To: design. Subject: kick-off, benchtop spin coater

Research labs and pilot lines want to coat single wafers with photoresist or sol-gel without buying a track machine. We will offer them a benchtop spin coater and expect to sell 200 a year. It is a premium product: buyers look at film quality and service life first, and at price second.

What it must do:
- Take 200 mm SEMI silicon wafers, and pieces down to 6 mm across.
- Leave a film even within ±2% across a 200 mm wafer.
- Run at up to 10,000 rpm, and gain 8,000 rpm every second all the way up with a 200 mm wafer on.
- Keep hold of a spinning wafer if the mains fails.
- Turn no faster than 400 rpm whenever a hand can reach the wafer.
- Live with daily resist, PGMEA, acetone and isopropanol. No spill or leak may reach live parts.
- Let gloved hands set it.
- Let a lab technician change whatever wears out within a year without taking the bowl off.

Where it stands:
- Space 400 mm wide, 600 mm deep and 350 mm high, closed for work, with feet and fittings.
- Two people lift it: 30 kg at most.
- Benches up to 1° out of level; rooms of 5 to 35 °C.
- A hand may press with 150 N on the spindle or lean as hard on the front.

What it connects to:
- The lab's vacuum pump, -85 kPa, by 8 mm tube.
- Waste, by 8 mm tube.
- Fume extraction, with a G3/8 male end.
- Mains of 100 to 240 V by an ordinary IEC lead, 750 W at most.
- A host computer over RS232, USB or RS485.

We are a sheet-metal and small-lot machining shop. Our deburring tumbler takes nothing longer than 300 mm, and 200 machines a year will not pay for moulds.

## Design

**What the wafer asks of the drive**

I start with the wafer, because it sets the motor. A 200 mm wafer weighs 53 g, so its inertia is ½ × 0.053 × 0.1² = 0.00027 kg m². Chuck and rotor bring that to about 0.0004. The brief's ramp of 8,000 rpm/s is 838 rad/s² and takes 0.335 N m. At 10,000 rpm that is 0.335 × 1,047 = 350 W. I choose a 48 V servo motor of 0.32 N m rated and 0.95 N m peak on a 500 W supply, and design for 12,000 rpm.

A belt drive from a motor alongside would carry this torque. It would also add a second set of bearings, a side pull on the spindle and a belt that wears. I put a frameless motor straight on a hollow shaft, whose 5 mm bore also carries the vacuum.

**Where everything goes**

The bowl needs room round the wafer. At 286 mm across it leaves 43 mm at the rim, and with the lid's seat and the screws outside it the block comes to 340 mm wide. Electrics beside it would have 60 mm of the allowed 400, and the screen's case alone is 155 mm on its short side. So the electrics go underneath, and the screen goes on a 45° slope in front. It is an 8 inch resistive panel, which works through gloves, in an aluminium case with its own earth lead.

The spindle could hang from the bowl, but the bowl will be plastic, which creeps and moves with temperature. It hangs instead from a 9.53 mm aluminium deck, on four posts and screwed to the left and rear walls. I estimate its sway at 215 to 245 Hz, above the 200 Hz of top speed. That margin is thin and has to be measured.

**A bowl that solvents leave alone**

A spun steel bowl would need a separate top and joined-on ports, and resist cures in seams. A moulded one needs a tool we cannot pay for. I machine the chamber from one sintered PTFE block, 340 × 350 × 70 mm. Its floor falls 3° to a gutter, and the gutter falls to the drain. The price is 18 kg of PTFE, of which about 10 kg stays in the machine.

PTFE shrinks by about 0.5% down to 0 °C. The corner screws stand 219 mm from the centre, so the block moves 1.1 mm there. The M4 screws run through 7 mm reliefs for most of their length and press through wave springs. The 292 mm lid sits in a 296 mm seat for the same reason.

The lid is 5 mm quartz, since acetone attacks acrylic and polycarbonate. Its weight pulls with about 1.2 N m, and two friction hinges hold 1.6 N m, so it stays where it is left. Air enters under the hinges and leaves by a hooded standpipe.

**Holding the wafer**

The main chuck is 96 mm across, with an O-ring near its rim. Full vacuum gives 85 kPa × π/4 × 0.083² = 460 N. Three smaller chucks take pieces down to 5 mm. All push onto the same nose, where a hardened 2 mm pin drives them. A folded steel gauge centres the wafer from the chuck's own rim, so no PTFE lies in that chain. An error of 0.05 mm gives 0.053 × 0.00005 × 1,257² = 4 N at 12,000 rpm. That is only the drift from 0 to 40 °C; the tolerances of folds and wafer come on top and are to be measured.

The shaft runs in a 6001 bearing below, which locates it, and a 6002 above, which floats under a 50 N wave spring. Vacuum has to enter the turning shaft. A lip seal on a 12 mm shaft would rub at 7.5 m/s. A lapped carbon face, 3.5 to 7.5 mm across, rubs at 3.5 m/s on average. With 7.2 N on it and friction of 0.2 it makes 5 W, which its stem leads into the housing. It will need changing yearly, so it sits in a housing that drops 6 mm and comes out sideways.

The valve is open without current, and a check valve guards the pump side, so a power cut leaves the wafer held. Liquid sucked in collects in a 25 ml jar at the lowest point, which unscrews from below.

**Stopping, and keeping hands out**

A stop from 12,000 rpm at 10,000 rpm/s returns 0.42 × 1,257 = 530 W. The brake resistor takes 54² / 3.3 = 880 W. A second logic feed from the motor bus keeps the drive braking when the mains is gone.

A magnet in the lid works two reed contacts. With the lid up, the controller allows 300 rpm. Above 350 rpm the drive loses its enable signal, whatever the processor does.

The power switch also stops a run, but only once the logic supply has run down. So a red emergency stop, right of the screen, opens the 24 V line behind that supply. The drive then brakes as in a power cut, in 1.2 s from full speed, the relay takes the mains off the motor supply, and the wafer stays held. Turning the head free starts no run.

**Sheet metal, and a way in**

The cabinet is mild steel, 1.21 mm for the walls and 1.52 mm for the pan, laser cut, folded, spot welded and coated with epoxy powder, which stands solvents better than polyester. The right wall is the exception: eight M3 screws hold it, and it slides out under the mounted bowl. The pan and panels are too long for the tumbler, so their edges are brushed by hand before folding. Two welded sheets wall the drain off from the mains inlet and let a leak out to the bench. Epoxy in the front corner reliefs and a foam strip under the chamber are there to keep spills outside. But the vent slots in the side walls lie open below the chamber's flush edge, and the screen's bezel has no gasket.

Chucks, spindle housing, end shield, manifold and trap head are turned or milled from 6061 and anodised. The shaft is 420 stainless steel, hardened under a lip seal that keeps solvent out of the bearings. The jar and the exhaust port are turned from polypropylene, as 200 a year suits the lathe. The motor, bearings, supplies, drive, screen, hinges, valve and fittings are bought.

**Order of assembly**

The cabinet is welded, coated and potted, then takes its feet, screen, emergency stop, ports and electrics. The exhaust hose and the drain tube are laid in before the spindle. The spindle is built and balanced aside, lowered onto the posts and screwed to the walls. Seal, jar, the remaining wires and the vacuum hoses follow, and the vacuum is tested. Then come the chamber, the drain and exhaust joints, the collar, the right panel, the chuck and the lid.

**Check against the brief**

- Substrates: met, 200 mm wafers down to 5 mm pieces. The gauge fits only the 200 mm wafer; smaller ones are centred by eye.
- Film within ±2%: to be tested.
- Speed: met on paper, 12,000 rpm. The 8,000 rpm/s ramp is to be tested near 10,000 rpm: air drag and friction come on top of its 350 W, and the supply gives 500 W before losses. If that falls short, the motor supply must be larger. A faster 10,000 rpm/s ramp runs out at about 9,200 rpm with a 200 mm wafer.
- Wafer held through a mains failure: provided for; leakage during run-down is to be tested.
- 400 rpm within reach: missed for up to 1.2 s if the lid is lifted at full speed. There is no lid latch; this is the weakest point of the design, and the emergency stop doesn't cure it. Before release the lid needs a latch that stays locked until the spindle is below 350 rpm, even in a power cut. Still to be worked out are the bolt's place in a PTFE block that moves, its hold on the quartz, and how it unlocks at rest without mains. The model doesn't have this latch.
- Chemicals: met for the four named in bowl, drain and trap, and outside by the choice of materials. Acetone would attack a screen case of PC-ABS, a power button of polycarbonate, a USB socket of PVC, a drain port's collar of PVDF and foot pads of NBR. So the case is aluminium, the button and the collar are stainless steel, the socket is PA6 and the pads are EPDM. The button has no lamp, as its lens would be polycarbonate again; the screen shows that the power is on, but it also goes dark when the emergency stop is pressed, with the mains still on inside. The right panel needs a label that says to pull the mains lead first; the model has none. The emergency stop is PA6 too. The cabinet's epoxy coat and the epoxy in its front corners are to be tested with acetone. The polyurethane pump hose meets traces of vapour and is to be tested. Hydrofluoric acid would etch the lid.
- Spills and leaks kept from live parts: not shown. The vent slots need hoods and the bezel a gasket, which aren't in the model yet; then all is to be tested with water.
- Gloves: met, with the resistive screen, a 15 mm power button, and an emergency stop and a lid knob of 30 mm.
- Yearly service: met for the carbon seal, from the right side. The lip seal comes out upward with the bowl on, but needs a pin press. The bearings need the bowl off. The life of both is to be tested. If the lip seal lasts less than a year, the drive pin must be changed to one that comes out by hand.
- Space: met, 342 × 518 × 305 mm with the feet fully out, in 400 × 600 × 350. The lid, open at 110°, overhangs the right side by about 70 mm and the rear by 62 mm.
- Mass: met, rated 26.5 kg of the 30 allowed; my sum by pieces is 26.0, and wires and hoses come on top.
- Level: met. 1° across the feet's 488 mm diagonal is 8.5 mm, and each foot adjusts through 10.
- Rooms: rated 0 to 40 °C, but not shown at the warm end. The cabinet's inner heat in a 35 °C room is still to be worked out, and measured at full load.
- 150 N on the spindle: met. With the wave spring's 50 N it hangs on the three M3 screws under the lower bearing, at 200 / 15 = 13 MPa, where even the softest stainless screws yield at 210. At the chuck's rim it also bends the shaft's 12.6 mm neck with 7.2 N m, or 38 MPa; unhardened 420 yields at about 345. On the front, the strip beside the screen is to be tested.
- Mains: met, 650 W of 750, 100 to 250 V.
- Pump, waste, extraction and host connections: met, by two unions for 8 mm tube, a G3/8 female thread, and D-sub 9, USB-B and three-pole RS485 sockets.
- Cost: not costed.

design.py (build123d, millimetres) builds the pieces and their assembly, and ends with product, the parts list, where each made piece names the folder of its shop programs. Its other words: bodies: what moves as one, the first standing still; joins: how the copies of a body hold; joints: a tree, each at 0 in the pose drawn; after: joints that move first; holds_by: the pair that keeps a setting, or hand, or load; loose: taken away before the rest moves; stops: copies that meet at the end of a range; springs: their two ends; cables: drawn only; order: each copy with the way it comes from, and how far; show: about six seconds of the product at work; comes_out: pulls right out; along: threaded on before the wire is fixed; yearly: how many are made in a year; spec: the ratings, loads, sizes and flows of such a product; drives: what moves each axis; tools: tool points with their payload; harnesses: wires and cables with their ends, holds and runs, cut to length. Part 1 of 5:

FILE: design.py
"""Benchtop spin coater for substrates to 200 mm. The origin is on the bench under the spindle."""

from math import asin, cos, degrees, radians, sin, sqrt, tan

from build123d import *


# ---- Standard sizes
PITCH = {3: 0.5, 4: 0.7, 5: 0.8, 6: 1, 8: 1.25}
CLEAR = {3: 3.4, 4: 4.5, 5: 5.5, 6: 6.6, 8: 9}
CLINCH_HOLE = {3: 4.2, 4: 5.4}
DRILL_POINT = 0.3  # length of a point of 118 degrees, in diameters
LEAD_SLOPE = tan(radians(30))  # lead-ins for seals and press fits
G18, G14, G38 = (9.73, 0.907), (13.16, 1.337), (16.66, 1.337)  # ISO 228 pipe threads: diameter, pitch
D_HOLE, D_FLANGE, D_SCREWS = 24, (26, 31, 3.5), [(-9.5, 12), (9.5, -12)]  # D-size panel cut-out
O_RING_GROOVE_W = {1.5: 2, 2: 2.7}  # by the cord
WAFER_D, WAFER_T = 200, 0.725  # SEMI M1

# ---- Cabinet; heights count from its underside
WIDTH, DEPTH, CABINET_H, BASE_Z = 340, 500, 183, 25
REAR = 178
FRONT, DECK_Z = REAR - DEPTH, BASE_Z + CABINET_H
SHEET, PAN_T, BEND_R, RELIEF = 1.21, 1.52, 1.5, 2
LAP, PAN_RIM, DECK_FLANGE = 16, 17, 20  # flange widths
INNER = WIDTH / 2 - SHEET
NOSE_H, SLOPE_ANGLE, SLOPE_L = 42, 45, 203
DECK_SPAN, DECK_HALF = (-168, REAR - DECK_FLANGE), WIDTH / 2 - DECK_FLANGE - RELIEF
WING_SPAN, CORNER_SEAL_H, CORNER_SEAL_LAP = (-175.5, -168.5), 5, 2  # wings carry the front flange on behind the slope's ears
DECK_SEAL, DECK_SEAL_Y, DECK_SEAL_GROOVE = (332, 3, 3), -171.5, (334, 4, 2)
PAN_FRONT_TAB, PAN_REAR_TAB, LEAK_HOLE_D = (28, 160), (78, 160), 6
DRIP_GUARD_AT, DRIP_GUARD_W, DRIP_GUARD_L, DRIP_GUARD_H, DRIP_SIDE_H = (-42, 88), 46, 83, 172, 86
DRIP_EDGE, DRIP_FLAP_W, DRIP_GUARD_PLAY = 1, 40, 0.5  # the walls end so far under the pan
DRIP_FOOT, DRIP_SCREWS = (34, 15), [(-10, -9), (10, -9)]
VENT_SLOT, VENT_FIRST, VENT_ROW_PITCH = (40, 3), (-153, 34.5), 90
VENT_SLOTS, VENT_PITCH, VENT_GROUPS, VENT_GROUP_PITCH = 5, 8, 6, 55
LOW_SCREW_FIRST, LOW_SCREW_PITCH, LOW_SCREW_COUNT = (FRONT + 30, 9), 110, 5
REAR_SCREW_FIRST, REAR_SCREW_PITCH, REAR_SCREW_COUNT = (REAR - 8.5, 20), 75, 3
SIDE_LOW_SCREWS = [(LOW_SCREW_FIRST[0] + LOW_SCREW_PITCH * i, LOW_SCREW_FIRST[1]) for i in range(LOW_SCREW_COUNT)]
SIDE_REAR_SCREWS = [(REAR_SCREW_FIRST[0], REAR_SCREW_FIRST[1] + REAR_SCREW_PITCH * i) for i in range(REAR_SCREW_COUNT)]
PANEL_PIN, PANEL_PIN_FLANGE, PANEL_PIN_HOLE = (4, 8), (5.5, 1), 6.3  # ISO 13918 UT
PANEL_PINS_UP, PANEL_PIN_DEPTH = (80, 180), 9.5  # up the slope and under it
FOOT_INSET = 42
FEET = [(x, y) for y in (FRONT + FOOT_INSET, REAR - FOOT_INSET) for x in (FOOT_INSET - WIDTH / 2, WIDTH / 2 - FOOT_INSET)]
FOOT_D, FOOT_H, FOOT_RIM_H, PAD_D, PAD_T, PAD_PROUD, STEM_D, STEM_L = 60, 17, 3.5, 50, 3, 0.5, 8, 35
FOOT_SHOULDER, FOOT_DOME_H, FOOT_BOSS_D = (28, 9, 4), 15, 16  # the shoulder's radius, height and round
WELD_NUT_HOLE, WELD_NUT_H, LOCK_NUT_H, FOOT_TRAVEL = 10.5, 6.5, 4, (-6.5, 3.5)  # the stem's head and the lock nut end the travel
FOOT_PLATE_D, FOOT_PLATE_T = 44, 3.04

# ---- Controls: across, and up the slope or the nose
SCREEN_AT, BEZEL, BEZEL_T, DISPLAY = (0, 100.5), (216, 171), 5, (164, 125)
SCREEN_CASE, SCREEN_DEPTH = (200, 155), 34
GLASS, GLASS_T, GLASS_ROOM = (172, 133), 3.5, 1.5  # the glass lies behind the bezel's lip
CLAMP_YS, CLAMP_DEPTH, CLAMP_REACH, CLAMP_SCREW_L = (-45, 45), 16.5, 7, 35
BUTTON_AT, BUTTON_HOLE, BUTTON_STROKE = (-144.5, 103.5), 16, 2
STOP_AT, STOP_PLATE, STOP_HEAD_D, STOP_STROKE = (139, 103.5), (16.2, 45, 1), 30, 4  # the emergency stop, on a yellow plate
USB_AT, USB_SCREWS = (0, 20), [(-15, 0), (15, 0)]

# ---- Rear, as seen from behind
WINDOW_AT, WINDOW, PORT_PLATE = (0, 44), (120, 70), (143, 83)
PLATE_SCREWS = [(x, WINDOW_AT[1] + h) for x in (-66, 66) for h in (-36, 36)]
RS232_AT, REAR_USB_AT, RS485_AT, EXHAUST_AT = (-35, 61), (0, 61), (35, 61), (-44.5, 27)
D_PORTS = [RS232_AT, REAR_USB_AT, RS485_AT, EXHAUST_AT]
INLET_AT, INLET_CUT, INLET_SCREWS, INLET_T = (0, 27.5), (27, 30.5), [(-18, 0), (18, 0)], 3
PUMP_AT, DRAIN_AT, BULKHEAD_THREAD, BULKHEAD_OUT, BULKHEAD_IN = (32.5, 35.5), (50, 22), 14, 13.5, 21
MANIFOLD_AT, FILTER_AT, WALL_SCREWS = (-89, 144), (89, 144), [(-29, 0), (29, 0)]

# ---- Chamber; heights count from its underside
CHAMBER_DEPTH, CHAMBER_H, CHAMBER_CORNER = 350, 70, 5
TOP_Z = DECK_Z + CHAMBER_H
CHAMBER_SCREWS = [(x, y) for x in (-160, 160) for y in (-150, 150)]
CHAMBER_SCREW_HOLE, CHAMBER_SCREW_WELL, CHAMBER_SCREW_SEAT = 5, 8.5, 51
CHAMBER_SCREW_RELIEF = (7, 36)  # lets the block shrink and grow on the aluminium deck
CHAMBER_WASHER, CHAMBER_SPRING = (4.3, 8, 0.5), (5, 8, 3)  # ISO 7092, under a wave spring that loads the PTFE with 1 MPa and follows it
PANEL_NOTCH_W = 8  # the right panel's flange slides out past the chamber's screws
LID_SEAT_D, LID_D, LID_T, LID_FLAT, LID_CHAMFER = 296, 292, 5, 140, 0.3  # the gap takes up the 0.5% that PTFE shrinks down to 0 C
BOWL_D, BOWL_FLOOR, BOWL_COVE, BOWL_FALL = 286, 13, 20, 3  # the floor falls by so many degrees to the gutter
BOSS_D, BOSS_H, BOSS_BORE, BOSS_ROOT_R, BOSS_CHAMFER, BOSS_LEAD_IN = 56, 30, 44.5, 8, 0.5, 2
SCUPPER_W, SCUPPER_FLOOR, SCUPPER_H = 6.4, 22, 4  # slots through boss and collar drain the lip seal, and open the way to the drive pin
GUTTER_R, GUTTER_W, GUTTER_DEPTHS = 122, 15.8, (0.5, 4)
DRAIN_XY = (-DRAIN_AT[0], sqrt(GUTTER_R**2 - DRAIN_AT[0] ** 2))
DRAIN_FITTING_L, DRAIN_THREAD_L, DRAIN_BEND, TUBE_IN = 26, 8.5, 35, 14
STANDPIPE_XY, STANDPIPE_THREAD, STANDPIPE_COLLAR_D, STANDPIPE_COLLAR = (-EXHAUST_AT[0], 85), (20, 1.5), 30, 12
STANDPIPE_H, STANDPIPE_ROOF, STANDPIPE_THREAD_END, STANDPIPE_PORT_D, STANDPIPE_PORT_H, STANDPIPE_FLATS = 40, 29, 15, 8, 26, 27
HOOD_Z, HOOD_THREAD, HOOD_D, HOOD_BORE, HOOD_SKIRT, HOOD_EAVES = 33, (10, 1), 32, 28, 12, 3
STANDPIPE_O_RING, STANDPIPE_RING_SEAT = (21, 2), (25, 1.5)
SPIGOT_D, SPIGOT_L, EXHAUST_BORE, EXHAUST_HOSE_D, EXHAUST_BEND = 16, 20, 11, 19, 50
BARB_D, BARB_L, HOSE_CLIP_W = 17, 5, 12
EXHAUST_BODY, EXHAUST_FLANGE_T, EXHAUST_THREAD_L, EXHAUST_SOCKET_L = 15, 8, 10, 13.5

# ---- Lid: its x runs from the knob to the hinges
LID_TURN, KNOB_R = 45, 127
LID_OPEN, LID_SWING = 110, 187.8  # for loading, and until it lies back on the chamber's corner
KNOB_D, KNOB_H, KNOB_BASE_D, KNOB_WAIST_H, KNOB_RIM_H = 30, 19.5, 17, 13, 15
KNOB_WAIST_R, KNOB_RIM_R, KNOB_CROWN_R = 9.5, 2, 165
KNOB_WASHER_D, KNOB_WASHER_T, MAGNET_CAP_D, MAGNET_CAP_H = 16, 1, 25, 8
HINGE_R, HINGE_AXIS_H, HINGE_YS = 143, 6.5, (-23.5, 23.5)
HINGE_L, HINGE_W, LEAF_T, BARREL_D, KNUCKLE_L = 43, 36.5, 5, 10.5, 20
LEAF_HOLE_X, LEAF_HOLE_YS = 12.7, (-15.9, 15.9)
LID_HOLES = [(HINGE_R - LEAF_HOLE_X, y + v) for y in HINGE_YS for v in LEAF_HOLE_YS]
INSERT_HOLES = [(HINGE_R + LEAF_HOLE_X, y) for _, y in LID_HOLES]
STRIP, STRIP_T, STRIP_PAD_T, STRIP_R = (89, 10), 3.04, 0.5, HINGE_R - LEAF_HOLE_X  # the quartz is clamped between two pads
LID_HOLE_D, LID_SLEEVE, KNOB_HOLE_D, KNOB_SLEEVE = 5, (3.2, 4.8, 4.7), 6, (4.2, 5.8, 9.8)  # sleeves keep the screws off the quartz
LID_SEAT_DEPTH = LID_T + STRIP_PAD_T
PROBE_R, PROBE_L, PROBE_WELL = 154, 65, 66  # the reeds stand level with the lid's magnet
PROBE_TAP, INSERT_TAP, KNOB_TAP = (8, 18), (6, 14), (4, 10.5)  # thread and depth
PROBE_THREAD_L, INSERT_L = 16, 12
MAGNET, MAGNET_PLAY = (6, 20, 5), 0.2  # gives the reeds 7 mT with the lid shut, and under 2 from a lift of 12 on
MAGNET_SEAT = MAGNET[2] + MAGNET_PLAY

# ---- Spindle; heights count from the underside of the motor plate
MOTOR_PLATE_T, PLATE_HALF_W, PLATE_SPAN, PLATE_CORNER = 9.53, 166, (-145, 169.5), 3
PLATE_NOTCH, PLATE_EAR_X, PLATE_EAR_SPAN = (-152, 142), 144, (-155, 157)  # past the left wall's nut; under the chamber's right screws
PLATE_WINDOW, PLATE_WINDOWS = (62, 72, 10), [(x, y) for x in (-104, 104) for y in (-94, 106)]
PLATE_DRAIN_HOLE, PLATE_STANDPIPE_HOLE, PLATE_BOND_AT = 26, 35, (-60, 80)
REBATE_X, REBATE_Y, PANEL_REBATE = WIDTH / 2 - DECK_FLANGE - 0.5, REAR - DECK_FLANGE, 2  # for the cabinet's flanges; the right panel's lies free
DECK_SCREW_ROW, DECK_SCREW_X, DECK_SCREW_Y, DECK_SCREW_POCKET = (-129, -43, 43, 129), -160, 164.5, (10, 3)
LEFT_DECK_SCREWS, REAR_DECK_SCREWS = [(DECK_SCREW_X, y) for y in DECK_SCREW_ROW], [(x, DECK_SCREW_Y) for x in DECK_SCREW_ROW]
DECK_SCREWS = LEFT_DECK_SCREWS + REAR_DECK_SCREWS
POST_D, POST_TAP, POSTS = 15.875, (6, 13), [(x, y) for x in (-52, 52) for y in (-47, 47)]
POST_L, MOUNT_Z = CABINET_H - PAN_T - MOTOR_PLATE_T, DECK_Z - MOTOR_PLATE_T
POST_WELL, HOUSING_WELL = (12, 3.6), (10, 5.3)  # for the screws' heads: diameter and depth
HOUSING_D, HOUSING_L, NOSE_D, NOSE_L, NOSE_BORE, BOLT_R = 80, 70, 44, 32, 21, 35
HOUSING_TAP, SHIELD_TAP, COLLAR_TAP, RETAINER_TAP = (5, 12), (4, 10), (3, 7.5), (3, 8)  # thread and depth
COOLING_GROOVES, COOLING_GROOVE = range(-46, -20, 6), (4, 3)
STATOR_D, STATOR_BORE, STATOR_L, STATOR_TOP, END_TURNS = 60, 34, 30, -16, 7
STATOR_TEETH, TOOTH_W, TOOTH_TIP_T, SLOT_MOUTH, STATOR_YOKE_T = 9, 5.5, 1.3, 2, 4
COIL_FACES = [(18.5, 12.8), (24.5, 16.6)]  # radius and width
ROTOR_D, ROTOR_MAGNET_D, ROTOR_YOKE_D, ROTOR_BORE, ROTOR_L, ROTOR_TOP = 33, 32.4, 26, 16, 32, -15
BALANCE_RING_D, BALANCE_RING_T = 30, 4
ROTOR_SEAT = (ROTOR_TOP - ROTOR_L - BALANCE_RING_T, ROTOR_TOP + BALANCE_RING_T)
UPPER_BEARING, UPPER_BEARING_Z, LIP_SEAL = (15, 32, 9), 10, (14, 24, 5)
LIP_CASE_D, LIP_CASE_BORE, LIP_CASE_T = LIP_SEAL[1] + 0.1, 20, 0.4  # ISO 16589 press fit of a metal case in an H8 seat
LOWER_BEARING, LOWER_BEARING_Z = (12, 28, 8), -84
BALL_D, RING_GAP = 4.76, 3
UPPER_BEARING_TOP, LOWER_BEARING_TOP = UPPER_BEARING_Z + UPPER_BEARING[2], LOWER_BEARING_Z + LOWER_BEARING[2]
GLAND_Z, GLAND_SEAT, GLAND_SEAT_D, GLAND_THREAD = -59, 38.5, 19, (12, 1.5)
SHIELD_T, SHIELD_BORE, SHIELD_BOSS_D, SHIELD_BOSS_H, SHIELD_SPIGOT_H = 12, 25, 52, 6, 3
SHIELD_Z = -HOUSING_L - SHIELD_T
SHIELD_WELL, RETAINER_WELL = (7.6, 4.5), (6.2, 3)  # for the screws' heads: diameter and depth
WAVE_SPRING, WAVES, WAVE_H = (25.5, 31.5, 0.4), 3, 2
WAVE_SEAT_Z = UPPER_BEARING_TOP + WAVE_H
RETAINER_D, RETAINER_T, RETAINER_BORE, RETAINER_BOLT_R, RETAINER_NIP, CIRCLIP_ROOM = 48, 6, 13, 19, 0.1, (25, 1)
RETAINER_Z = SHIELD_Z - SHIELD_BOSS_H - RETAINER_NIP
RETAINER_SPIGOT_H = LOWER_BEARING_Z - RETAINER_Z
ENCODER_Z, ENCODER_BOLT_R, ENCODER_EAR_T, ENCODER_BORE, ENCODER_HUB_D, HUB_SCREW_Z = RETAINER_Z - RETAINER_T, 16, 3, 10, 16, -14.5
SHAFT_FOOT, SHAFT_TIP, SHAFT_BORE, SHAFT_COLLAR_D, SHAFT_NOSE_D, SHAFT_RING_ROOT, SHAFT_RING_Z = -112, 52, 5, 18.5, 12, 9.6, 47
SHAFT_FOOT_BORE, SHAFT_MIDDLE = 5.5, (SHAFT_FOOT + SHAFT_TIP) / 2
SHAFT_LAND_D, SHAFT_LAND_TOP = 13, 42  # wider than the O-ring, 12.6, so that the chuck's notches pass clear over it
CIRCLIP_T, CIRCLIP_GROOVE_D, CIRCLIP_GROOVE_W = 1, 11.5, 1.1  # DIN 471 for a shaft of 12
SHAFT_STEP_Z, UNDERCUT_W, UNDERCUT_DEPTH = LOWER_BEARING_Z - 5, 1.5, 0.2
SEAT_K5 = 0.005  # the middle of ISO 286 k5; the bearings have C3 clearance
SHAFT_SEATS = [(LOWER_BEARING[0] + SEAT_K5, LOWER_BEARING_Z, LOWER_BEARING_TOP - UNDERCUT_W),  # ground: diameter, from, to
               (ROTOR_BORE - 0.02, ROTOR_SEAT[0], ROTOR_SEAT[1] - UNDERCUT_W),
               (UPPER_BEARING[0] + SEAT_K5, UPPER_BEARING_Z + UNDERCUT_W, UPPER_BEARING_TOP),
               (LIP_SEAL[0], UPPER_BEARING_TOP + 1 + UNDERCUT_W, NOSE_L + 0.5),  # hardened; the bearing passes clear over it
               (SHAFT_LAND_D - 0.03, NOSE_L + 1.5 + UNDERCUT_W, SHAFT_LAND_TOP),
               (SHAFT_NOSE_D - 0.03, SHAFT_LAND_TOP + 0.5 + UNDERCUT_W, SHAFT_TIP - 1)]
DRIVE_PIN, DRIVE_PIN_Z, PRESS = (2, 18), 39.5, 0.02
CONE_SHANK, CONE_UNDERCUT_W, CONE_SOCKET_L, CONE_D, CONE_FACE_D, CONE_H = (6, 6), 0.9, 7, 9, 8, 4
CUP_D, CUP_T, CUP_FACE, CUP_NOSE_H, CUP_SLOT_W = 22, 3, (3.5, 7.5), 1.5, 4.8
CUP_Z, CUP_STEM_D, CUP_STEM_L, CUP_FLOAT = SHAFT_FOOT - CONE_H - CUP_NOSE_H - CUP_T, 6, 22, 2
CUP_RING_SEAT = (8.6, 2)  # squeezes the O-ring 11%; it is of 60 Shore A, and has PFPE grease
SEAL_PIN, SEAL_PIN_HEAD, SEAL_PIN_THREAD_L, SEAL_PIN_R, SEAL_PIN_TAP = (4, 6), (7, 1.8), 4.5, 9.5, (3, 6)  # DIN 923; the heads leave the cup 1 of lift
SEAL_SPRING_D, SEAL_SPRING_WIRE, SEAL_SPRING_COILS, SEAL_SPRING_L, SEAL_SPRING_FREE, SEAL_WASHER = 11, 0.8, 3.5, 8, 15.5, (6.4, 12, 1.6)
SEAL_ROOM_Z, SEAL_STEP_Z, SEAL_FLOOR_Z = SHIELD_Z - 28, CUP_Z - CUP_FLOAT, CUP_Z - SEAL_SPRING_L - SEAL_WASHER[2]
SEAL_FLANGE_T, SEAL_BELL_D, SEAL_BODY_D, SEAL_POCKET_D, SEAL_WELL_D, SEAL_PORT_Z, SEAL_FOOT_Z = 4, 60, 43, 27, 12.5, -147, -155
SEAL_FLATS, SEAL_FLATS_H = 28, 19
SEAL_JOINT_Z, SEAL_SPIGOT_D, SEAL_SPIGOT_H = SEAL_ROOM_Z - 7, 36, 6
SEAL_SCREW_ANGLES, SEAL_SCREW_L, DIMPLE_D, DIMPLE_PILOT = (-30, 30), 12, 2.6, (1, 1.5)
PLUG_WINDOW_D, PLUG_WINDOW_Z, WEEP_D, WEEP_Z = 16, ENCODER_Z - 7, 3, SEAL_FLOOR_Z + 2
COLLAR_BORE, COLLAR_H, COLLAR_BRIM, COLLAR_BOLT_R, COLLAR_SEAT, COLLAR_RING_Z = 22, 20, (9.5, 11), 16.5, 13, NOSE_L - 5
COLLAR_NECK_D, COLLAR_SEAT_D, COLLAR_BRIM_D, COLLAR_RING_ROOT = 25, 42, 60, 41.2
COLLAR_SLEEVE, COLLAR_SLEEVE_HOLE, COLLAR_WASHER = (3.2, 5, COLLAR_SEAT), 5.1, (3.2, 7, 0.5)  # the sleeves take the screws' load off the PTFE
CHUCK_D, CHUCK_TOP, CHUCK_HUB_D, CHUCK_SOCKET, CHUCK_NOTCH, CHUCK_NOTCH_ANGLES, CHUCK_RAMP = 96, 8, 20, 18, (2.1, 7.5), (0, 60, 120), 5
CHUCK_RIM_T, CHUCK_WEB_T, CHUCK_WEB_D = 3.5, 6.5, 32
CHUCK_LEAD_IN = (9, 10.5)  # depths of the unbroken cone that closes the O-ring, beyond the notches
CHUCK_O_RING, CHUCK_RING, CHUCK_RING_W, CHUCK_RING_DEPTH = (82, 2), 82.8, 2.5, 1.7
CHUCK_GROOVE_RS, CHUCK_RAYS, CHUCK_RAY_R, CHUCK_GROOVE_W, CHUCK_GROOVE_DEPTH = (10, 18, 26, 34), (0, 60, 120), 37, 1.6, 0.6
EXCHANGE_RIM, CHUCK_PEDESTAL_H = (40, 1.5), 3
SMALL_CHUCK_D, SMALL_GROOVE_RS, SMALL_RAY_R = 24, (5, 9.5), 9
COUPON_CHUCK_D, COUPON_GROOVE_RS, COUPON_RAY_R = 12, (4.2,), 4
FRAGMENT_CHUCK_D, FRAGMENT_PASSAGE_D = 4.8, 3.5
GAUGE_W, GAUGE_ARMS, GAUGE_FINGER_L, GAUGE_BRIDGE_RS = 14, (-35, 35), 8, (64, 88)
GAUGE_HANDLE_R, GAUGE_HANDLE_W, GAUGE_HANDLE_L = 104, 50, 100

# ---- Vacuum manifold, from the middle of its back face
MANIFOLD = (84, 32, 30)
GALLERY_Y, GALLERY_Z, VALVE_X, VALVE_PORT_GAP, VALVE_STROKE = -16, 6, -23, 7, 1.5
VALVE_SCREWS, VALVE_EAR_T = [(-14.5, 0), (14.5, 0)], 5
GALLERY_D, PASSAGE_D, PORT_THREAD_L, VALVE_TAP, WALL_TAP = 6, 3, 7.5, (3, 8.5), (3, 8)
INLET_X, FITTING_L, CHECK_VALVE_L = 18, 19, 32

# ---- Trap, at the lowest point of the vacuum line; heights count from the top of the pan
# Its jar hangs through the pan at the right edge, is unscrewed by hand, and slides out under the cabinet even with the feet screwed in (21.5)
TRAP_AT, TRAP_BLOCK, TRAP_H, TRAP_STUDS, TRAP_STUD_L = (128, 74), (64, 64, 6), 26, [(-26, 26), (26, -26)], 35
TRAP_THREAD, TRAP_SEAL_D, TRAP_LEAD_IN, TRAP_RELIEF, TRAP_BORE_H, TRAP_DOME_D, TRAP_ROOF = (50, 1.5), 51.3, 1.2, (50.5, 2.65), 12, 37.5, 15
TRAP_NOSE_D, TRAP_NOSE_Z, TRAP_DRIP_D, TRAP_PASSAGE_D, TRAP_INLET_Z, TRAP_PORT_R = 8, 10.5, 5, 4, 18.5, 12.5
JAR_D, JAR_GRIP_H, JAR_NECK_H, JAR_BORE, JAR_FLOOR_T, JAR_HOLE = 56, 11.5, 8.5, 43.5, 3, 57.5  # the sensor trips at 13 of the 25 ml
JAR_FLUTES, JAR_FLUTE_D, JAR_FLUTE_R = 16, 6.35, 30
TRAP_O_RING, TRAP_RING_ROOT, TRAP_THREAD_Z = (47, 2), 48, 3.5  # squeezed 17%; it is of 60 Shore A, and has PFPE grease
TRAP_RING_Z = TRAP_THREAD_Z - O_RING_GROOVE_W[2] / 2

# ---- Electrics on the base pan
MOTOR_SUPPLY_AT, MOTOR_SUPPLY = (15, -210), (232, 81, 31)
MOTOR_SUPPLY_SCREWS = [(x, y) for x in (-90, 90) for y in (-23, 23)]
LOGIC_SUPPLY_AT, LOGIC_SUPPLY, LOGIC_SUPPLY_SCREWS = (-20, -113), (99, 82, 30), [(-27.5, 0), (27.5, 0)]
DRIVE_AT, DRIVE, DRIVE_SCREWS, DRIVE_FOOT_T = (97, -141), (100, 34, 76), [(-56, 0), (56, 0)], 3
RESISTOR_AT, RESISTOR, RESISTOR_FOOT_W, RESISTOR_FOOT_T = (112, -98), (65, 27, 24), 47.5, 3.5
RESISTOR_SCREWS, RESISTOR_LUG, THERMAL_SWITCH = [(x, y) for x in (-17.5, 17.5) for y in (-18.5, 18.5)], (42, 13.5), (16, 7)
BOARD_AT, BOARD, BOARD_T, STANDOFF_L = (122, -16), (80, 110), 1.6, 10
BOARD_SCREWS = [(x, y) for x in (-35, 35) for y in (-50, 50)]
RAIL_AT, RAIL_L, RAIL_SCREWS, RAIL_T = (-112, 78), 90, [(-38, 0), (38, 0)], 1
TERMINAL_W, RELAY_W, END_STOP_W, RAIL_FIRST = 6, 16, 8, -25
EARTH_AT, EARTH_NUT_H, EARTH_WASHER_T, LUG_T = (-85, 145), 3.2, 0.5, 0.8
EARTH_TIERS = (0, EARTH_WASHER_T + LUG_T + EARTH_NUT_H)  # each: toothed washer, lug, nut
BOND_STUDS = SPINDLE_BOND_AT, PANEL_BOND_AT, PORTS_BOND_AT = [(-61, 12), (157, 118), (82, 120)]
PORTS_TAB_AT, SWITCH_WASHER = (-57, 62), (16.2, 21, 0.5)
SCREEN_TAB_AT = (135, 150)  # on the slope

# ---- Fan, on a duct over the middle slots of the left wall
FAN, FAN_T, FAN_SCREW_PITCH, GUARD_WIRE, GUARD_RING_RS = 80, 25, 71.5, 1.6, (9, 16, 23, 30, 37)
FAN_SCREWS = [(u * FAN_SCREW_PITCH / 2, v * FAN_SCREW_PITCH / 2) for u in (-1, 1) for v in (-1, 1)]
VENT_MIDDLE = (VENT_FIRST[0] + (VENT_GROUPS - 1) * VENT_GROUP_PITCH / 2, VENT_FIRST[1] + (VENT_ROW_PITCH + (VENT_SLOTS - 1) * VENT_PITCH) / 2)
DUCT_W, DUCT_L, DUCT_DEPTH, DUCT_BRIM = 99, 130, 16, 13

# ---- Cable tie mounts: x, y and the bundle's heading on each face
GUARD_TIE_H, DRIVE_TIE_H, TRAP_TIE = 36, 45, (21, 10)
FLOOR_TIES = [(-102, 0, 90), (-112, -82, 90), (-135, -150, 90), (0, -61, 0), (26, 62, 0), (-26, 62, 0), (-73, -14, 90)]
REAR_TIES = [(89, 80, 90), (-146, 85, 90), (-5, 100, 0)]
SCREEN_TIES = [(30, 5, 90), (55, 65, 90)]
TIE_MOUNT_H = 4.5

# ---- Terminals and sockets, each in its own unit's axes
INLET_PINS, INLET_DEPTH, INLET_WELL, INLET_PIN, INLET_PIN_Z = {"L": (7, -3.5), "N": (-7, -3.5), "PE": (0, -7.5)}, 17, 17, (2, 4, 15), -16
FILTER_LINE, FILTER_LOAD, FILTER_EARTH = {"L": (15, -8), "N": (15, 8)}, {"L": (-15, -8), "N": (-15, 8)}, (-15, -18)
FILTER_CAN_H, FILTER_H = 25, 28
SWITCH_TAGS, SWITCH_DEPTH = {"in": (-4, 0), "out": (4, 0)}, 28  # of the power switch and the emergency stop
TAB_L, SPADE_H = 8, 6  # a tab's length, and the middle of the receptacle on it
SUPPLY_PITCH, SUPPLY_STRIP_W, SUPPLY_STRIP_H = 9.5, 14, 16
DRIVE_SOCKETS = {"motor": (-38, 3), "encoder": (-18, 3), "control": (2, 3), "power": (32, 3)}
SCREEN_SOCKETS = {"serial": (55, 20), "usb": (-15, 20), "earth": (85, 30)}
TERMINAL_H, TERMINAL_WAYS, FAN_LEADS = 34, (-27, -19, 19, 27), (FAN / 2, 20, 4)
DSUB_PITCH, DSUB_ROW, RS232_PINS = 2.77, 1.42, {"RXD": 2, "TXD": 3, "GND": 5}  # TIA-574, male
LIQUID_SENSOR_L, PRISM_REACH, VACUUM_SENSOR_L, ENCODER_SOCKET, VALVE_LEADS, STATOR_LEADS_R = 16, 27.5, 20, (0, -18, -7), (0, 17, 32), 26


def around(centre, offsets):
    return [(centre[0] + u, centre[1] + v) for u, v in offsets]


def circle_of(radius, count, start=0):
    return [(radius * cos(radians(start + 360 * i / count)), radius * sin(radians(start + 360 * i / count))) for i in range(count)]


PORT_SCREWS = [p for port in D_PORTS for p in around(port, D_SCREWS)]
SUPPLY_SCREWS = around(MOTOR_SUPPLY_AT, MOTOR_SUPPLY_SCREWS) + around(LOGIC_SUPPLY_AT, LOGIC_SUPPLY_SCREWS)
PAN_NUTS = around(DRIVE_AT, DRIVE_SCREWS) + around(RAIL_AT, RAIL_SCREWS) + around(DRIP_GUARD_AT, DRIP_SCREWS)
HOUSING_SCREWS, SHIELD_SCREWS = circle_of(BOLT_R, 4), circle_of(BOLT_R, 4, 45)
RETAINER_SCREWS, ENCODER_SCREWS = circle_of(RETAINER_BOLT_R, 3, 90), circle_of(ENCODER_BOLT_R, 2)
COLLAR_SCREWS, SEAL_PINS = circle_of(COLLAR_BOLT_R, 3, 90), circle_of(SEAL_PIN_R, 2, 90)
LEFT_CHAMBER_SCREWS, RIGHT_CHAMBER_SCREWS = CHAMBER_SCREWS[:2], CHAMBER_SCREWS[2:]
LEAK_HOLES = [(-SEAL_BODY_D / 2, 0), (0, SEAL_FLATS / 2 + FITTING_L), (TRAP_AT[0] - TRAP_BLOCK[0] / 2 - FITTING_L, TRAP_AT[1]),
              STANDPIPE_XY]  # under the wet joints, so that no leak pools round the electrics
RISERS = [(x, GALLERY_Y) for x in (VALVE_X + VALVE_PORT_GAP, VALVE_X)]  # to the valve, from the valve

# Outer faces of the front panel, from the middle of its lower edge
NOSE_FACE = Plane.XZ
SLOPE_FACE = Plane((0, 0, NOSE_H), (1, 0, 0), (0, -sin(radians(SLOPE_ANGLE)), cos(radians(SLOPE_ANGLE))))

FLIP = Rot(180, 0, 0)
TO_RIGHT, TO_LEFT, TO_FRONT, TO_REAR = Rot(0, 90, 0), Rot(0, -90, 0), Rot(90, 0, 0), Rot(-90, 0, 0)
ABOVE, BELOW = (Align.CENTER, Align.CENTER, Align.MIN), (Align.CENTER, Align.CENTER, Align.MAX)

# Pins on the right panel, which carry the front panel's right flange
PANEL_PINS = [SLOPE_FACE.location * Pos(INNER, up, -PANEL_PIN_DEPTH) * TO_RIGHT for up in PANEL_PINS_UP]

# Earth point under the motor plate
PLATE_BOND = Pos(*PLATE_BOND_AT) * FLIP

# Dimples in the seal housing's spigot, toward the service side
DIMPLES = [Rot(0, 0, angle) * Pos(SEAL_SPIGOT_D / 2, 0, (SEAL_ROOM_Z + SEAL_JOINT_Z) / 2) * TO_RIGHT for angle in SEAL_SCREW_ANGLES]
SEAL_SCREWS = [dimple * Pos(0, 0, (SEAL_BELL_D - SEAL_SPIGOT_D) / 2) for dimple in DIMPLES]

# G1/8 ports of the rotary seal, the trap and the manifold; a gallery has its port, diameter and depth
SEAL_PORT, SEAL_PORT_DEPTH = Pos(0, SEAL_FLATS / 2, SEAL_PORT_Z) * TO_REAR, (SEAL_FLATS + CUP_STEM_D) / 2
TRAP_GALLERIES = [(Pos(-TRAP_BLOCK[0] / 2, 0, TRAP_INLET_Z) * TO_LEFT, TRAP_PASSAGE_D, (TRAP_BLOCK[0] + TRAP_PASSAGE_D) / 2),  # from the seal to the drip nose
                  *[(Pos(0, y, TRAP_H), round(G18[0] - G18[1], 1), TRAP_H - TRAP_ROOF) for y in (TRAP_PORT_R, -TRAP_PORT_R)]]  # to the manifold; for the sensor
INLET_PORT = Pos(INLET_X, -MANIFOLD[1], GALLERY_Z) * TO_FRONT
SENSOR_PORT, PUMP_PORT = Pos(MANIFOLD[0] / 2, GALLERY_Y, GALLERY_Z) * TO_RIGHT, Pos(-MANIFOLD[0] / 2, GALLERY_Y, GALLERY_Z) * TO_LEFT
GALLERIES = [(INLET_PORT, PASSAGE_D + 1, MANIFOLD[1] + GALLERY_Y),  # from the trap
             (SENSOR_PORT, GALLERY_D, MANIFOLD[0] / 2 - VALVE_X - VALVE_PORT_GAP),  # past the sensor to the valve
             (PUMP_PORT, GALLERY_D, MANIFOLD[0] / 2 + VALVE_X)]  # from the valve to the pump


# ---- Sketches and features that many pieces use
def outline(*corners, plane=Plane.XY):
    """A polygon; a third number rounds that corner."""
    with BuildSketch(plane) as sketch:
        turn = sum(a[0] * b[1] - a[1] * b[0] for a, b in zip(corners, corners[1:] + corners[:1]))
        Polygon(*[c[:2] for c in (corners if turn > 0 else corners[::-1])], align=None)
        for corner in corners:
            if len(corner) == 3:
                fillet(sketch.vertices().sort_by_distance((*corner[:2], 0))[0], corner[2])
    return sketch.sketch


def profile(*corners):
    """Half the section of a turned piece, as radius and height."""
    return outline(*corners, plane=Plane.XZ)


def spots(points, z=0, turn=Location()):
    return [Pos(x, y, z) * turn for x, y in points]


def drill(places, d, depth):
    """Holes that end in the drill's point, running down each place's z."""
    with BuildPart() as tool:
        revolve(profile((0, 0), (d / 2, 0), (d / 2, -depth), (0, -depth - DRILL_POINT * d)), Axis.Z)
    with Locations(*places):
        add(tool.part, mode=Mode.SUBTRACT)


def bore(places, d, depth):
    """Flat-bottomed holes."""
    with Locations(*places):
        Cylinder(d / 2, depth, align=BELOW, mode=Mode.SUBTRACT)


def groove(root, start, width):
    """A turned groove, down to that radius and upward from that height."""
    revolve(profile((root, start), (2 * root, start), (2 * root, start + width), (root, start + width)), Axis.Z, mode=Mode.SUBTRACT)


def o_ring_groove(root_d, middle, cord):
    groove(root_d / 2, middle - O_RING_GROOVE_W[cord] / 2, O_RING_GROOVE_W[cord])


def core_size(d, pitch=None):
    return round(d - (pitch or PITCH[d]), 1)


def tap_hole_depth(depth, pitch):
    return round(depth + 3 * pitch, 1)


def tap(places, d, depth, pitch=None):
    """Blind threads, drilled three pitches deeper."""
    bore(places, d, depth)
    drill(places, core_size(d, pitch), tap_hole_depth(depth, pitch or PITCH[d]))


def setback(angle=90, t=SHEET):
    return (BEND_R + t) * tan(radians(angle / 2))


def flange(face, start, end, leg, angle=90, t=SHEET):
    """A bend and its leg, folded away from the sheet's outer face; the sheet lies left of start to end."""
    a, b = face.from_local_coords(start), face.from_local_coords(end)
    along, outer = (b - a).normalized(), BEND_R + t
    with BuildPart() as fold:
        with BuildSketch(Plane(a - face.z_dir * outer, along.cross(face.z_dir), along)):
            Circle(outer)
            Circle(BEND_R, mode=Mode.SUBTRACT)
            Polygon((0, 0), (0, -2 * outer), (2 * outer * sin(radians(angle)), -2 * outer * cos(radians(angle))), align=None, mode=Mode.INTERSECT)
            with Locations(Rot(0, 0, angle) * Pos(0, -outer)):
                Rectangle(leg - setback(angle, t), t, align=(Align.MIN, Align.MIN))
        extrude(amount=(b - a).length)
    return fold.part


def top_hat(width, length, depth, brim):
    """A channel along y with a brim at each side; the crown's outer face is z = 0."""
    half, end, web = width / 2 - setback(), length / 2, depth - setback()
    web_face = Plane((width / 2 - SHEET, 0, 0), (0, 1, 0), (-1, 0, 0))
    with BuildPart() as hat:
        Box(2 * half, length, SHEET, align=BELOW)
        add(flange(Plane.XY, (half, -end), (half, end), web))
        add(flange(web_face, (end, web), (-end, web), brim + SHEET))
        mirror(about=Plane.YZ)
    return hat.part


def hexagon(across_flats, z=0):
    with BuildSketch(Plane.XY.offset(z)) as sketch:
        RegularPolygon(across_flats / 2, 6, major_radius=False)
    return sketch.sketch


# ---- Cabinet
def make_base_pan():
    back = setback(t=PAN_T)
    half, front, rear = INNER - back, FRONT + SHEET + back, REAR - SHEET - back
    side_from, side_to = FRONT + LAP + RELIEF, REAR - LAP - RELIEF
    underside = Plane((0, 0, 0), (-1, 0, 0), (0, 0, -1))
    with BuildPart() as pan:
        with BuildSketch():
            with Locations((0, (front + rear) / 2)):
                Rectangle(2 * half, rear - front)
            for y, (inner, _) in ((front, PAN_FRONT_TAB), (rear, PAN_REAR_TAB)):
                with Locations((0, y)):
                    Rectangle(2 * (inner - RELIEF), 2 * back - 0.6)
                    with GridLocations(2 * inner - RELIEF, 0, 2, 1):
                        SlotOverall(2 * RELIEF, RELIEF, rotation=90, mode=Mode.SUBTRACT)
            with Locations((DRIP_GUARD_AT[0], DRIP_GUARD_AT[1] - BEND_R)):  # open under the whole drip guard
                RectangleRounded(DRIP_GUARD_W + 2 * DRIP_GUARD_PLAY, REAR, BEND_R, align=(Align.CENTER, Align.MIN), mode=Mode.SUBTRACT)
        extrude(amount=PAN_T)
        edges = [((half, side_from), (half, side_to)), ((-half, side_to), (-half, side_from))]
        for y, way, (inner, outer) in ((front, 1, PAN_FRONT_TAB), (rear, -1, PAN_REAR_TAB)):
            edges += [((way * inner, y), (way * outer, y)), ((-way * outer, y), (-way * inner, y))]
        for start, end in edges:
            add(flange(underside, start, end, PAN_RIM, t=PAN_T))
        for points, d in ((FEET, CLEAR[8]), (POSTS, CLEAR[6]), (SUPPLY_SCREWS, CLEAR[3]), (LEAK_HOLES, LEAK_HOLE_D), ([TRAP_AT], JAR_HOLE),
                          ([EARTH_AT, *BOND_STUDS, *around(TRAP_AT, TRAP_STUDS)], 4),
                          (PAN_NUTS + around(RESISTOR_AT, RESISTOR_SCREWS), CLINCH_HOLE[4]),
                          (around(BOARD_AT, BOARD_SCREWS), CLINCH_HOLE[3])):
            bore(spots(points, PAN_T), d, PAN_T)
        bore([Pos(INNER, y, h) * TO_RIGHT for y, h in SIDE_LOW_SCREWS], CLINCH_HOLE[3], PAN_T)
    return pan.part


def make_drip_guard():
    """The left and front walls of a shaft round the drain and both its joints, from under the pan to the motor plate; they part it from the mains filter."""
    left, front, right = -DRIP_GUARD_W / 2, SHEET + setback(), DRIP_GUARD_W / 2 - setback()
    outer_face = Plane((left, 0, 0), (0, -1, 0), (-1, 0, 0))
    with BuildPart() as guard:
        with Locations((left, front, -DRIP_EDGE)):
            Box(SHEET, DRIP_GUARD_L - front, DRIP_GUARD_H + DRIP_EDGE, align=Align.MIN)
        add(flange(outer_face, (-front, -DRIP_EDGE), (-front, DRIP_GUARD_H), right - left))
    return guard.part


def make_drip_guard_side():
    """The shaft's right wall, toward the mains inlet. A leak runs off its floor flap to the bench; its lap carries the guard and has the foot."""
    right, front, low, knee = DRIP_GUARD_W / 2, setback(), setback() - DRIP_EDGE, PAN_T + setback()
    (foot_w, foot_l), lap_back = DRIP_FOOT, Plane((0, SHEET, 0), (-1, 0, 0), (0, 1, 0))
    outer_face = Plane.YZ.offset(right)
    with BuildPart() as side:
        extrude(outline((front, knee), (front + RELIEF, knee, 0.6), (front + RELIEF, low), (DRIP_GUARD_L, low), (DRIP_GUARD_L, DRIP_SIDE_H, 3), (front, DRIP_SIDE_H),
                        plane=outer_face), -SHEET)
        add(flange(outer_face, (front + RELIEF, low), (DRIP_GUARD_L, low), DRIP_FLAP_W))
        add(flange(outer_face, (front, DRIP_SIDE_H), (front, knee), right + foot_w / 2))
        add(flange(lap_back, (-foot_w / 2, knee), (foot_w / 2, knee), foot_l + SHEET))
        bore(spots(DRIP_SCREWS, PAN_T + SHEET), CLEAR[4], SHEET)
    return side.part


def side_wall():
    """The vented side with its top flange; x is the machine's y, and the outer face is z = 0."""
    run, rise = cos(radians(SLOPE_ANGLE)), sin(radians(SLOPE_ANGLE))
    edge, (start, end), bend_h = FRONT + SHEET, DECK_SPAN, CABINET_H - setback()
    knee_h = NOSE_H - SHEET * tan(radians(SLOPE_ANGLE / 2))
    tip_y, tip_h = FRONT + SLOPE_L * run + SHEET * rise, NOSE_H + SLOPE_L * rise - SHEET * run
    with BuildPart() as wall:
        with BuildSketch():
            add(outline((edge, 0), (REAR, 0), (REAR, CABINET_H), (end, CABINET_H), (end, bend_h), (start, bend_h), (start, CABINET_H),
                        (tip_y + tip_h - CABINET_H, CABINET_H), (tip_y, tip_h), (edge, knee_h)))
            with Locations((start - RELIEF / 2, CABINET_H), (end + RELIEF / 2, CABINET_H)):
                SlotOverall(2 * (setback() + RELIEF), RELIEF, rotation=90, mode=Mode.SUBTRACT)
            with Locations(*around(VENT_FIRST, [(0, 0), (0, VENT_ROW_PITCH)])):
                with GridLocations(VENT_GROUP_PITCH, VENT_PITCH, VENT_GROUPS, VENT_SLOTS, align=(Align.MIN, Align.MIN)):
                    SlotOverall(*VENT_SLOT, mode=Mode.SUBTRACT)
        extrude(amount=-SHEET)
        add(flange(Plane.XY, (end, bend_h), (start, bend_h), DECK_FLANGE))
    return wall.part


def on_top_flange(points):
    return [Pos(y, CABINET_H, abs(x) - WIDTH / 2) * TO_REAR for x, y in points]


def make_right_panel():
    with BuildPart() as panel:
        add(side_wall())
        bore(spots(SIDE_LOW_SCREWS + SIDE_REAR_SCREWS), CLEAR[3], SHEET)
        with BuildSketch(*on_top_flange(RIGHT_CHAMBER_SCREWS)):
            with Locations((0, DECK_FLANGE / 2)):
                SlotCenterToCenter(DECK_FLANGE, PANEL_NOTCH_W, rotation=90)
        extrude(amount=-SHEET, mode=Mode.SUBTRACT)
    return panel.part


def make_left_wall():
    with BuildPart() as wall:
        add(side_wall())
        bore(on_top_flange(LEFT_CHAMBER_SCREWS), CLINCH_HOLE[4], SHEET)
        bore(on_top_flange(LEFT_DECK_SCREWS), CLEAR[4], SHEET)
        mirror(about=Plane.XY, mode=Mode.REPLACE)
    return wall.part


def make_front_panel():
    half, knee = INNER - setback(), setback(90 - SLOPE_ANGLE)
    deck_bend = (CABINET_H - NOSE_H) / sin(radians(SLOPE_ANGLE)) - setback(SLOPE_ANGLE)
    gap, spread = knee + 0.2, LAP * tan(radians(45 - SLOPE_ANGLE / 2)) + 0.5
    with BuildPart() as panel:
        with BuildSketch(SLOPE_FACE):
            with Locations((0, knee)):
                Rectangle(2 * half, SLOPE_L - knee, align=(Align.CENTER, Align.MIN))
            with Locations((0, deck_bend)):
                Rectangle(2 * (DECK_HALF + RELIEF), DECK_FLANGE, align=(Align.CENTER, Align.MIN), mode=Mode.SUBTRACT)
                with GridLocations(2 * DECK_HALF + RELIEF, 0, 2, 1):
                    Circle(RELIEF / 2, mode=Mode.SUBTRACT)
            with Locations(SCREEN_AT):
                RectangleRounded(SCREEN_CASE[0] + 1, SCREEN_CASE[1] + 1, 1, mode=Mode.SUBTRACT)
            with Locations(BUTTON_AT, STOP_AT):
                Circle(BUTTON_HOLE / 2 + 0.1, mode=Mode.SUBTRACT)
        extrude(amount=-SHEET)
        add(flange(SLOPE_FACE, (-half, knee), (half, knee), NOSE_H, 90 - SLOPE_ANGLE))
        add(flange(SLOPE_FACE, (DECK_HALF, deck_bend), (-DECK_HALF, deck_bend), DECK_FLANGE, SLOPE_ANGLE))
        with Locations((0, sum(WING_SPAN) / 2 - FRONT, CABINET_H)):
            Box(2 * half, WING_SPAN[1] - WING_SPAN[0], SHEET, align=BELOW)
        # Side flanges, mitred where they meet at the knee
        for face, (low, high), (tip_low, tip_high) in ((SLOPE_FACE, (gap, SLOPE_L), (spread, SLOPE_L)), (NOSE_FACE, (0, NOSE_H - gap), (0, NOSE_H - spread))):
            add(flange(face, (half, low), (half, high), setback() + 0.3))
            add(flange(face, (-half, high), (-half, low), setback() + 0.3))
            for x in (-INNER, INNER - SHEET):
                leg = Plane(face.location * Plane.YZ.offset(x).location)
                extrude(outline((low, -setback() - 0.3), (high, -setback() - 0.3), (tip_high, -LAP), (tip_low, -LAP), plane=leg), SHEET)
        with BuildSketch(NOSE_FACE):
            with Locations(USB_AT):
                RectangleRounded(15, 8, 1)
                with Locations(*USB_SCREWS):
                    Circle(CLEAR[3] / 2)
        extrude(amount=-SHEET, mode=Mode.SUBTRACT)
        bore(PANEL_PINS, PANEL_PIN_HOLE, SHEET)
    return panel.part


def make_right_corner_seal():
    """Epoxy that fills the bend relief and the slits round the wing, and is struck flush with the deck."""
    low, back = CABINET_H - CORNER_SEAL_H, DECK_SPAN[0] - FRONT
    foot, brow = [(height - NOSE_H) / tan(radians(SLOPE_ANGLE)) for height in (low, CABINET_H)]
    under, behind = [depth / sin(radians(SLOPE_ANGLE)) for depth in (SHEET / 2, setback() + 0.3)]
    with BuildPart() as seal:
        for start, end, shift in ((DECK_HALF, DECK_HALF + RELIEF, 0), (DECK_HALF - CORNER_SEAL_LAP, INNER - SHEET, under), (INNER - SHEET, INNER, behind)):
            section = outline((foot + shift, low), (back, low), (back, CABINET_H), (brow + shift, CABINET_H, BEND_R + SHEET), plane=Plane.YZ.offset(start))
            extrude(section, end - start)
        add(make_front_panel(), mode=Mode.SUBTRACT)
    return seal.part


def make_left_corner_seal():
    with BuildPart() as seal:
        add(make_right_corner_seal())
        mirror(about=Plane.YZ, mode=Mode.REPLACE)
    return seal.part

def make_deck_seal():  # keeps spills from creeping in under the chamber's front; squeezed by a third
    with BuildPart() as strip:
        Box(*DECK_SEAL, align=ABOVE)
    return strip.part


def make_rear_panel():
    half, bend_h = INNER - setback(), CABINET_H - setback()
    with BuildPart() as panel:
        with BuildSketch():
            Rectangle(2 * half, bend_h, align=(Align.CENTER, Align.MIN))
            with Locations(WINDOW_AT):
                RectangleRounded(*WINDOW, 1, mode=Mode.SUBTRACT)
        extrude(amount=-SHEET)
        add(flange(Plane.XY, (half, 0), (half, bend_h - RELIEF), LAP))
        add(flange(Plane.XY, (-half, bend_h - RELIEF), (-half, 0), LAP))
        add(flange(Plane.XY, (half - RELIEF, bend_h), (RELIEF - half, bend_h), DECK_FLANGE - 0.5))
        bore(spots(around(MANIFOLD_AT, WALL_SCREWS) + around(FILTER_AT, WALL_SCREWS) + PLATE_SCREWS), CLEAR[3], SHEET)
        bore([Pos(-INNER, h, y - REAR) * TO_LEFT for y, h in SIDE_REAR_SCREWS], CLINCH_HOLE[3], SHEET)
        bore([Pos(-x, CABINET_H, y - REAR) * TO_REAR for x, y in REAR_DECK_SCREWS], CLEAR[4], SHEET)
    return panel.part


def make_connector_plate():
    with BuildPart() as plate:
        with BuildSketch():
            with Locations(WINDOW_AT):
                RectangleRounded(*PORT_PLATE, 2)
            with Locations(INLET_AT):
                RectangleRounded(*INLET_CUT, 2, mode=Mode.SUBTRACT)
        extrude(amount=-SHEET)
        bore(spots(D_PORTS), D_HOLE, SHEET)
        bore(spots(PORT_SCREWS), CLEAR[3], SHEET)
        bore(spots([PUMP_AT, DRAIN_AT]), BULKHEAD_THREAD + 0.3, SHEET)
        bore(spots(PLATE_SCREWS + around(INLET_AT, INLET_SCREWS)), CLINCH_HOLE[3], SHEET)
    return plate.part


def make_fan_duct():
    """Welded over twenty slots, so that the fan draws room air only and keeps fumes out of the cabinet."""
    half, end = DUCT_W / 2 - setback(), DUCT_L / 2
    with BuildPart() as duct:
        add(top_hat(DUCT_W, DUCT_L, DUCT_DEPTH, DUCT_BRIM))
        for way in (1, -1):
            add(flange(Plane.XY, (way * half, way * end), (-way * half, way * end), DUCT_DEPTH - 0.5))
        bore([Pos()], FAN - 4, SHEET)
        bore(spots(FAN_SCREWS), CLINCH_HOLE[4], SHEET)
    return duct.part


def make_foot():
    rim, boss, pad, recess = FOOT_D / 2, FOOT_BOSS_D / 2, PAD_D / 2 + 0.2, PAD_T - PAD_PROUD
    with BuildPart() as foot:
        revolve(profile((0, recess), (pad, recess), (pad, 0), (rim, 0, 0.8), (rim, FOOT_RIM_H), FOOT_SHOULDER, (boss, FOOT_DOME_H), (boss, FOOT_H), (0, FOOT_H)), Axis.Z)
        bore([Pos(0, 0, FOOT_H)], STEM_D, FOOT_H)  # M8 through
    return foot.part


def make_disc(d, thickness):
    with BuildPart() as disc:
        Cylinder(d / 2, thickness, align=ABOVE)
    return disc.part


def make_ring(inner, outer, height):
    with BuildPart() as ring:
        with BuildSketch():
            Circle(outer / 2)
            Circle(inner / 2, mode=Mode.SUBTRACT)
        extrude(amount=height)
    return ring.part


def make_foot_plate():  # spreads the foot's load over the pan
    return make_ring(WELD_NUT_HOLE, FOOT_PLATE_D, FOOT_PLATE_T)


def make_foot_pad():
    return make_disc(PAD_D, PAD_T)


# ---- Chamber and lid
def floor_height(radius):
    return BOWL_FLOOR + (GUTTER_R - radius) * tan(radians(BOWL_FALL))


def make_chamber():
    hole, ledge, lid_turn = BOSS_BORE / 2, CHAMBER_H - LID_SEAT_DEPTH, Rot(0, 0, LID_TURN)
    shallow, deep = GUTTER_DEPTHS
    with BuildPart() as chamber:
        with BuildSketch():
            RectangleRounded(WIDTH, CHAMBER_DEPTH, CHAMBER_CORNER)
        extrude(amount=CHAMBER_H)
        # Lid seat, coved bowl, and the boss that keeps liquid from the spindle
        revolve(profile((0, 0), (hole + BOSS_LEAD_IN * LEAD_SLOPE, 0), (hole, BOSS_LEAD_IN), (hole, BOSS_H - BOSS_CHAMFER), (hole + BOSS_CHAMFER, BOSS_H),
                        (BOSS_D / 2, BOSS_H), (BOSS_D / 2, floor_height(BOSS_D / 2), BOSS_ROOT_R), (GUTTER_R, BOWL_FLOOR), (BOWL_D / 2, BOWL_FLOOR, BOWL_COVE),
                        (BOWL_D / 2, ledge), (LID_SEAT_D / 2, ledge), (LID_SEAT_D / 2, CHAMBER_H), (0, CHAMBER_H)), Axis.Z, mode=Mode.SUBTRACT)
        with Locations((0, 0, SCUPPER_FLOOR)):
            Box(BOSS_D + BOSS_ROOT_R, SCUPPER_W, BOSS_H, align=ABOVE, mode=Mode.SUBTRACT)
        # The gutter falls both ways round to the drain
        toward_drain = Rot(0, 0, 90 - degrees(asin(DRAIN_XY[0] / GUTTER_R)))
        fall = Rot(0, degrees(asin((deep - shallow) / 2 / GUTTER_R)), 0)
        with Locations(Pos(0, 0, BOWL_FLOOR + (GUTTER_W - shallow - deep) / 2) * toward_drain * fall):
            Torus(GUTTER_R, GUTTER_W / 2, mode=Mode.SUBTRACT)
        bore(spots([DRAIN_XY], 0, FLIP), G14[0], BOSS_H)  # G1/4 through
        bore(spots([STANDPIPE_XY], 0, FLIP), STANDPIPE_THREAD[0], BOSS_H)  # M20 x 1.5 through
        bore(spots([STANDPIPE_XY], 0, FLIP), *STANDPIPE_RING_SEAT)
        with Locations(*spots(CHAMBER_SCREWS, CHAMBER_H)):
            CounterBoreHole(CHAMBER_SCREW_HOLE / 2, CHAMBER_SCREW_WELL / 2, CHAMBER_H - CHAMBER_SCREW_SEAT)
        drill(spots(CHAMBER_SCREWS, 0, FLIP), *CHAMBER_SCREW_RELIEF)
        bore(spots(DECK_SCREWS, 0, FLIP), *DECK_SCREW_POCKET)
        with BuildSketch():  # for the deck seal
            with Locations((0, DECK_SEAL_Y)):
                SlotOverall(*DECK_SEAL_GROOVE[:2])
        extrude(amount=DECK_SEAL_GROOVE[2], mode=Mode.SUBTRACT)
        tap([lid_turn * p for p in spots(INSERT_HOLES, CHAMBER_H)], *INSERT_TAP)
        probe = [lid_turn * Pos(-PROBE_R, 0) * FLIP]  # M8 for the lid switch
        drill(probe, core_size(PROBE_TAP[0]), PROBE_WELL)
        bore(probe, *PROBE_TAP)
    return chamber.part
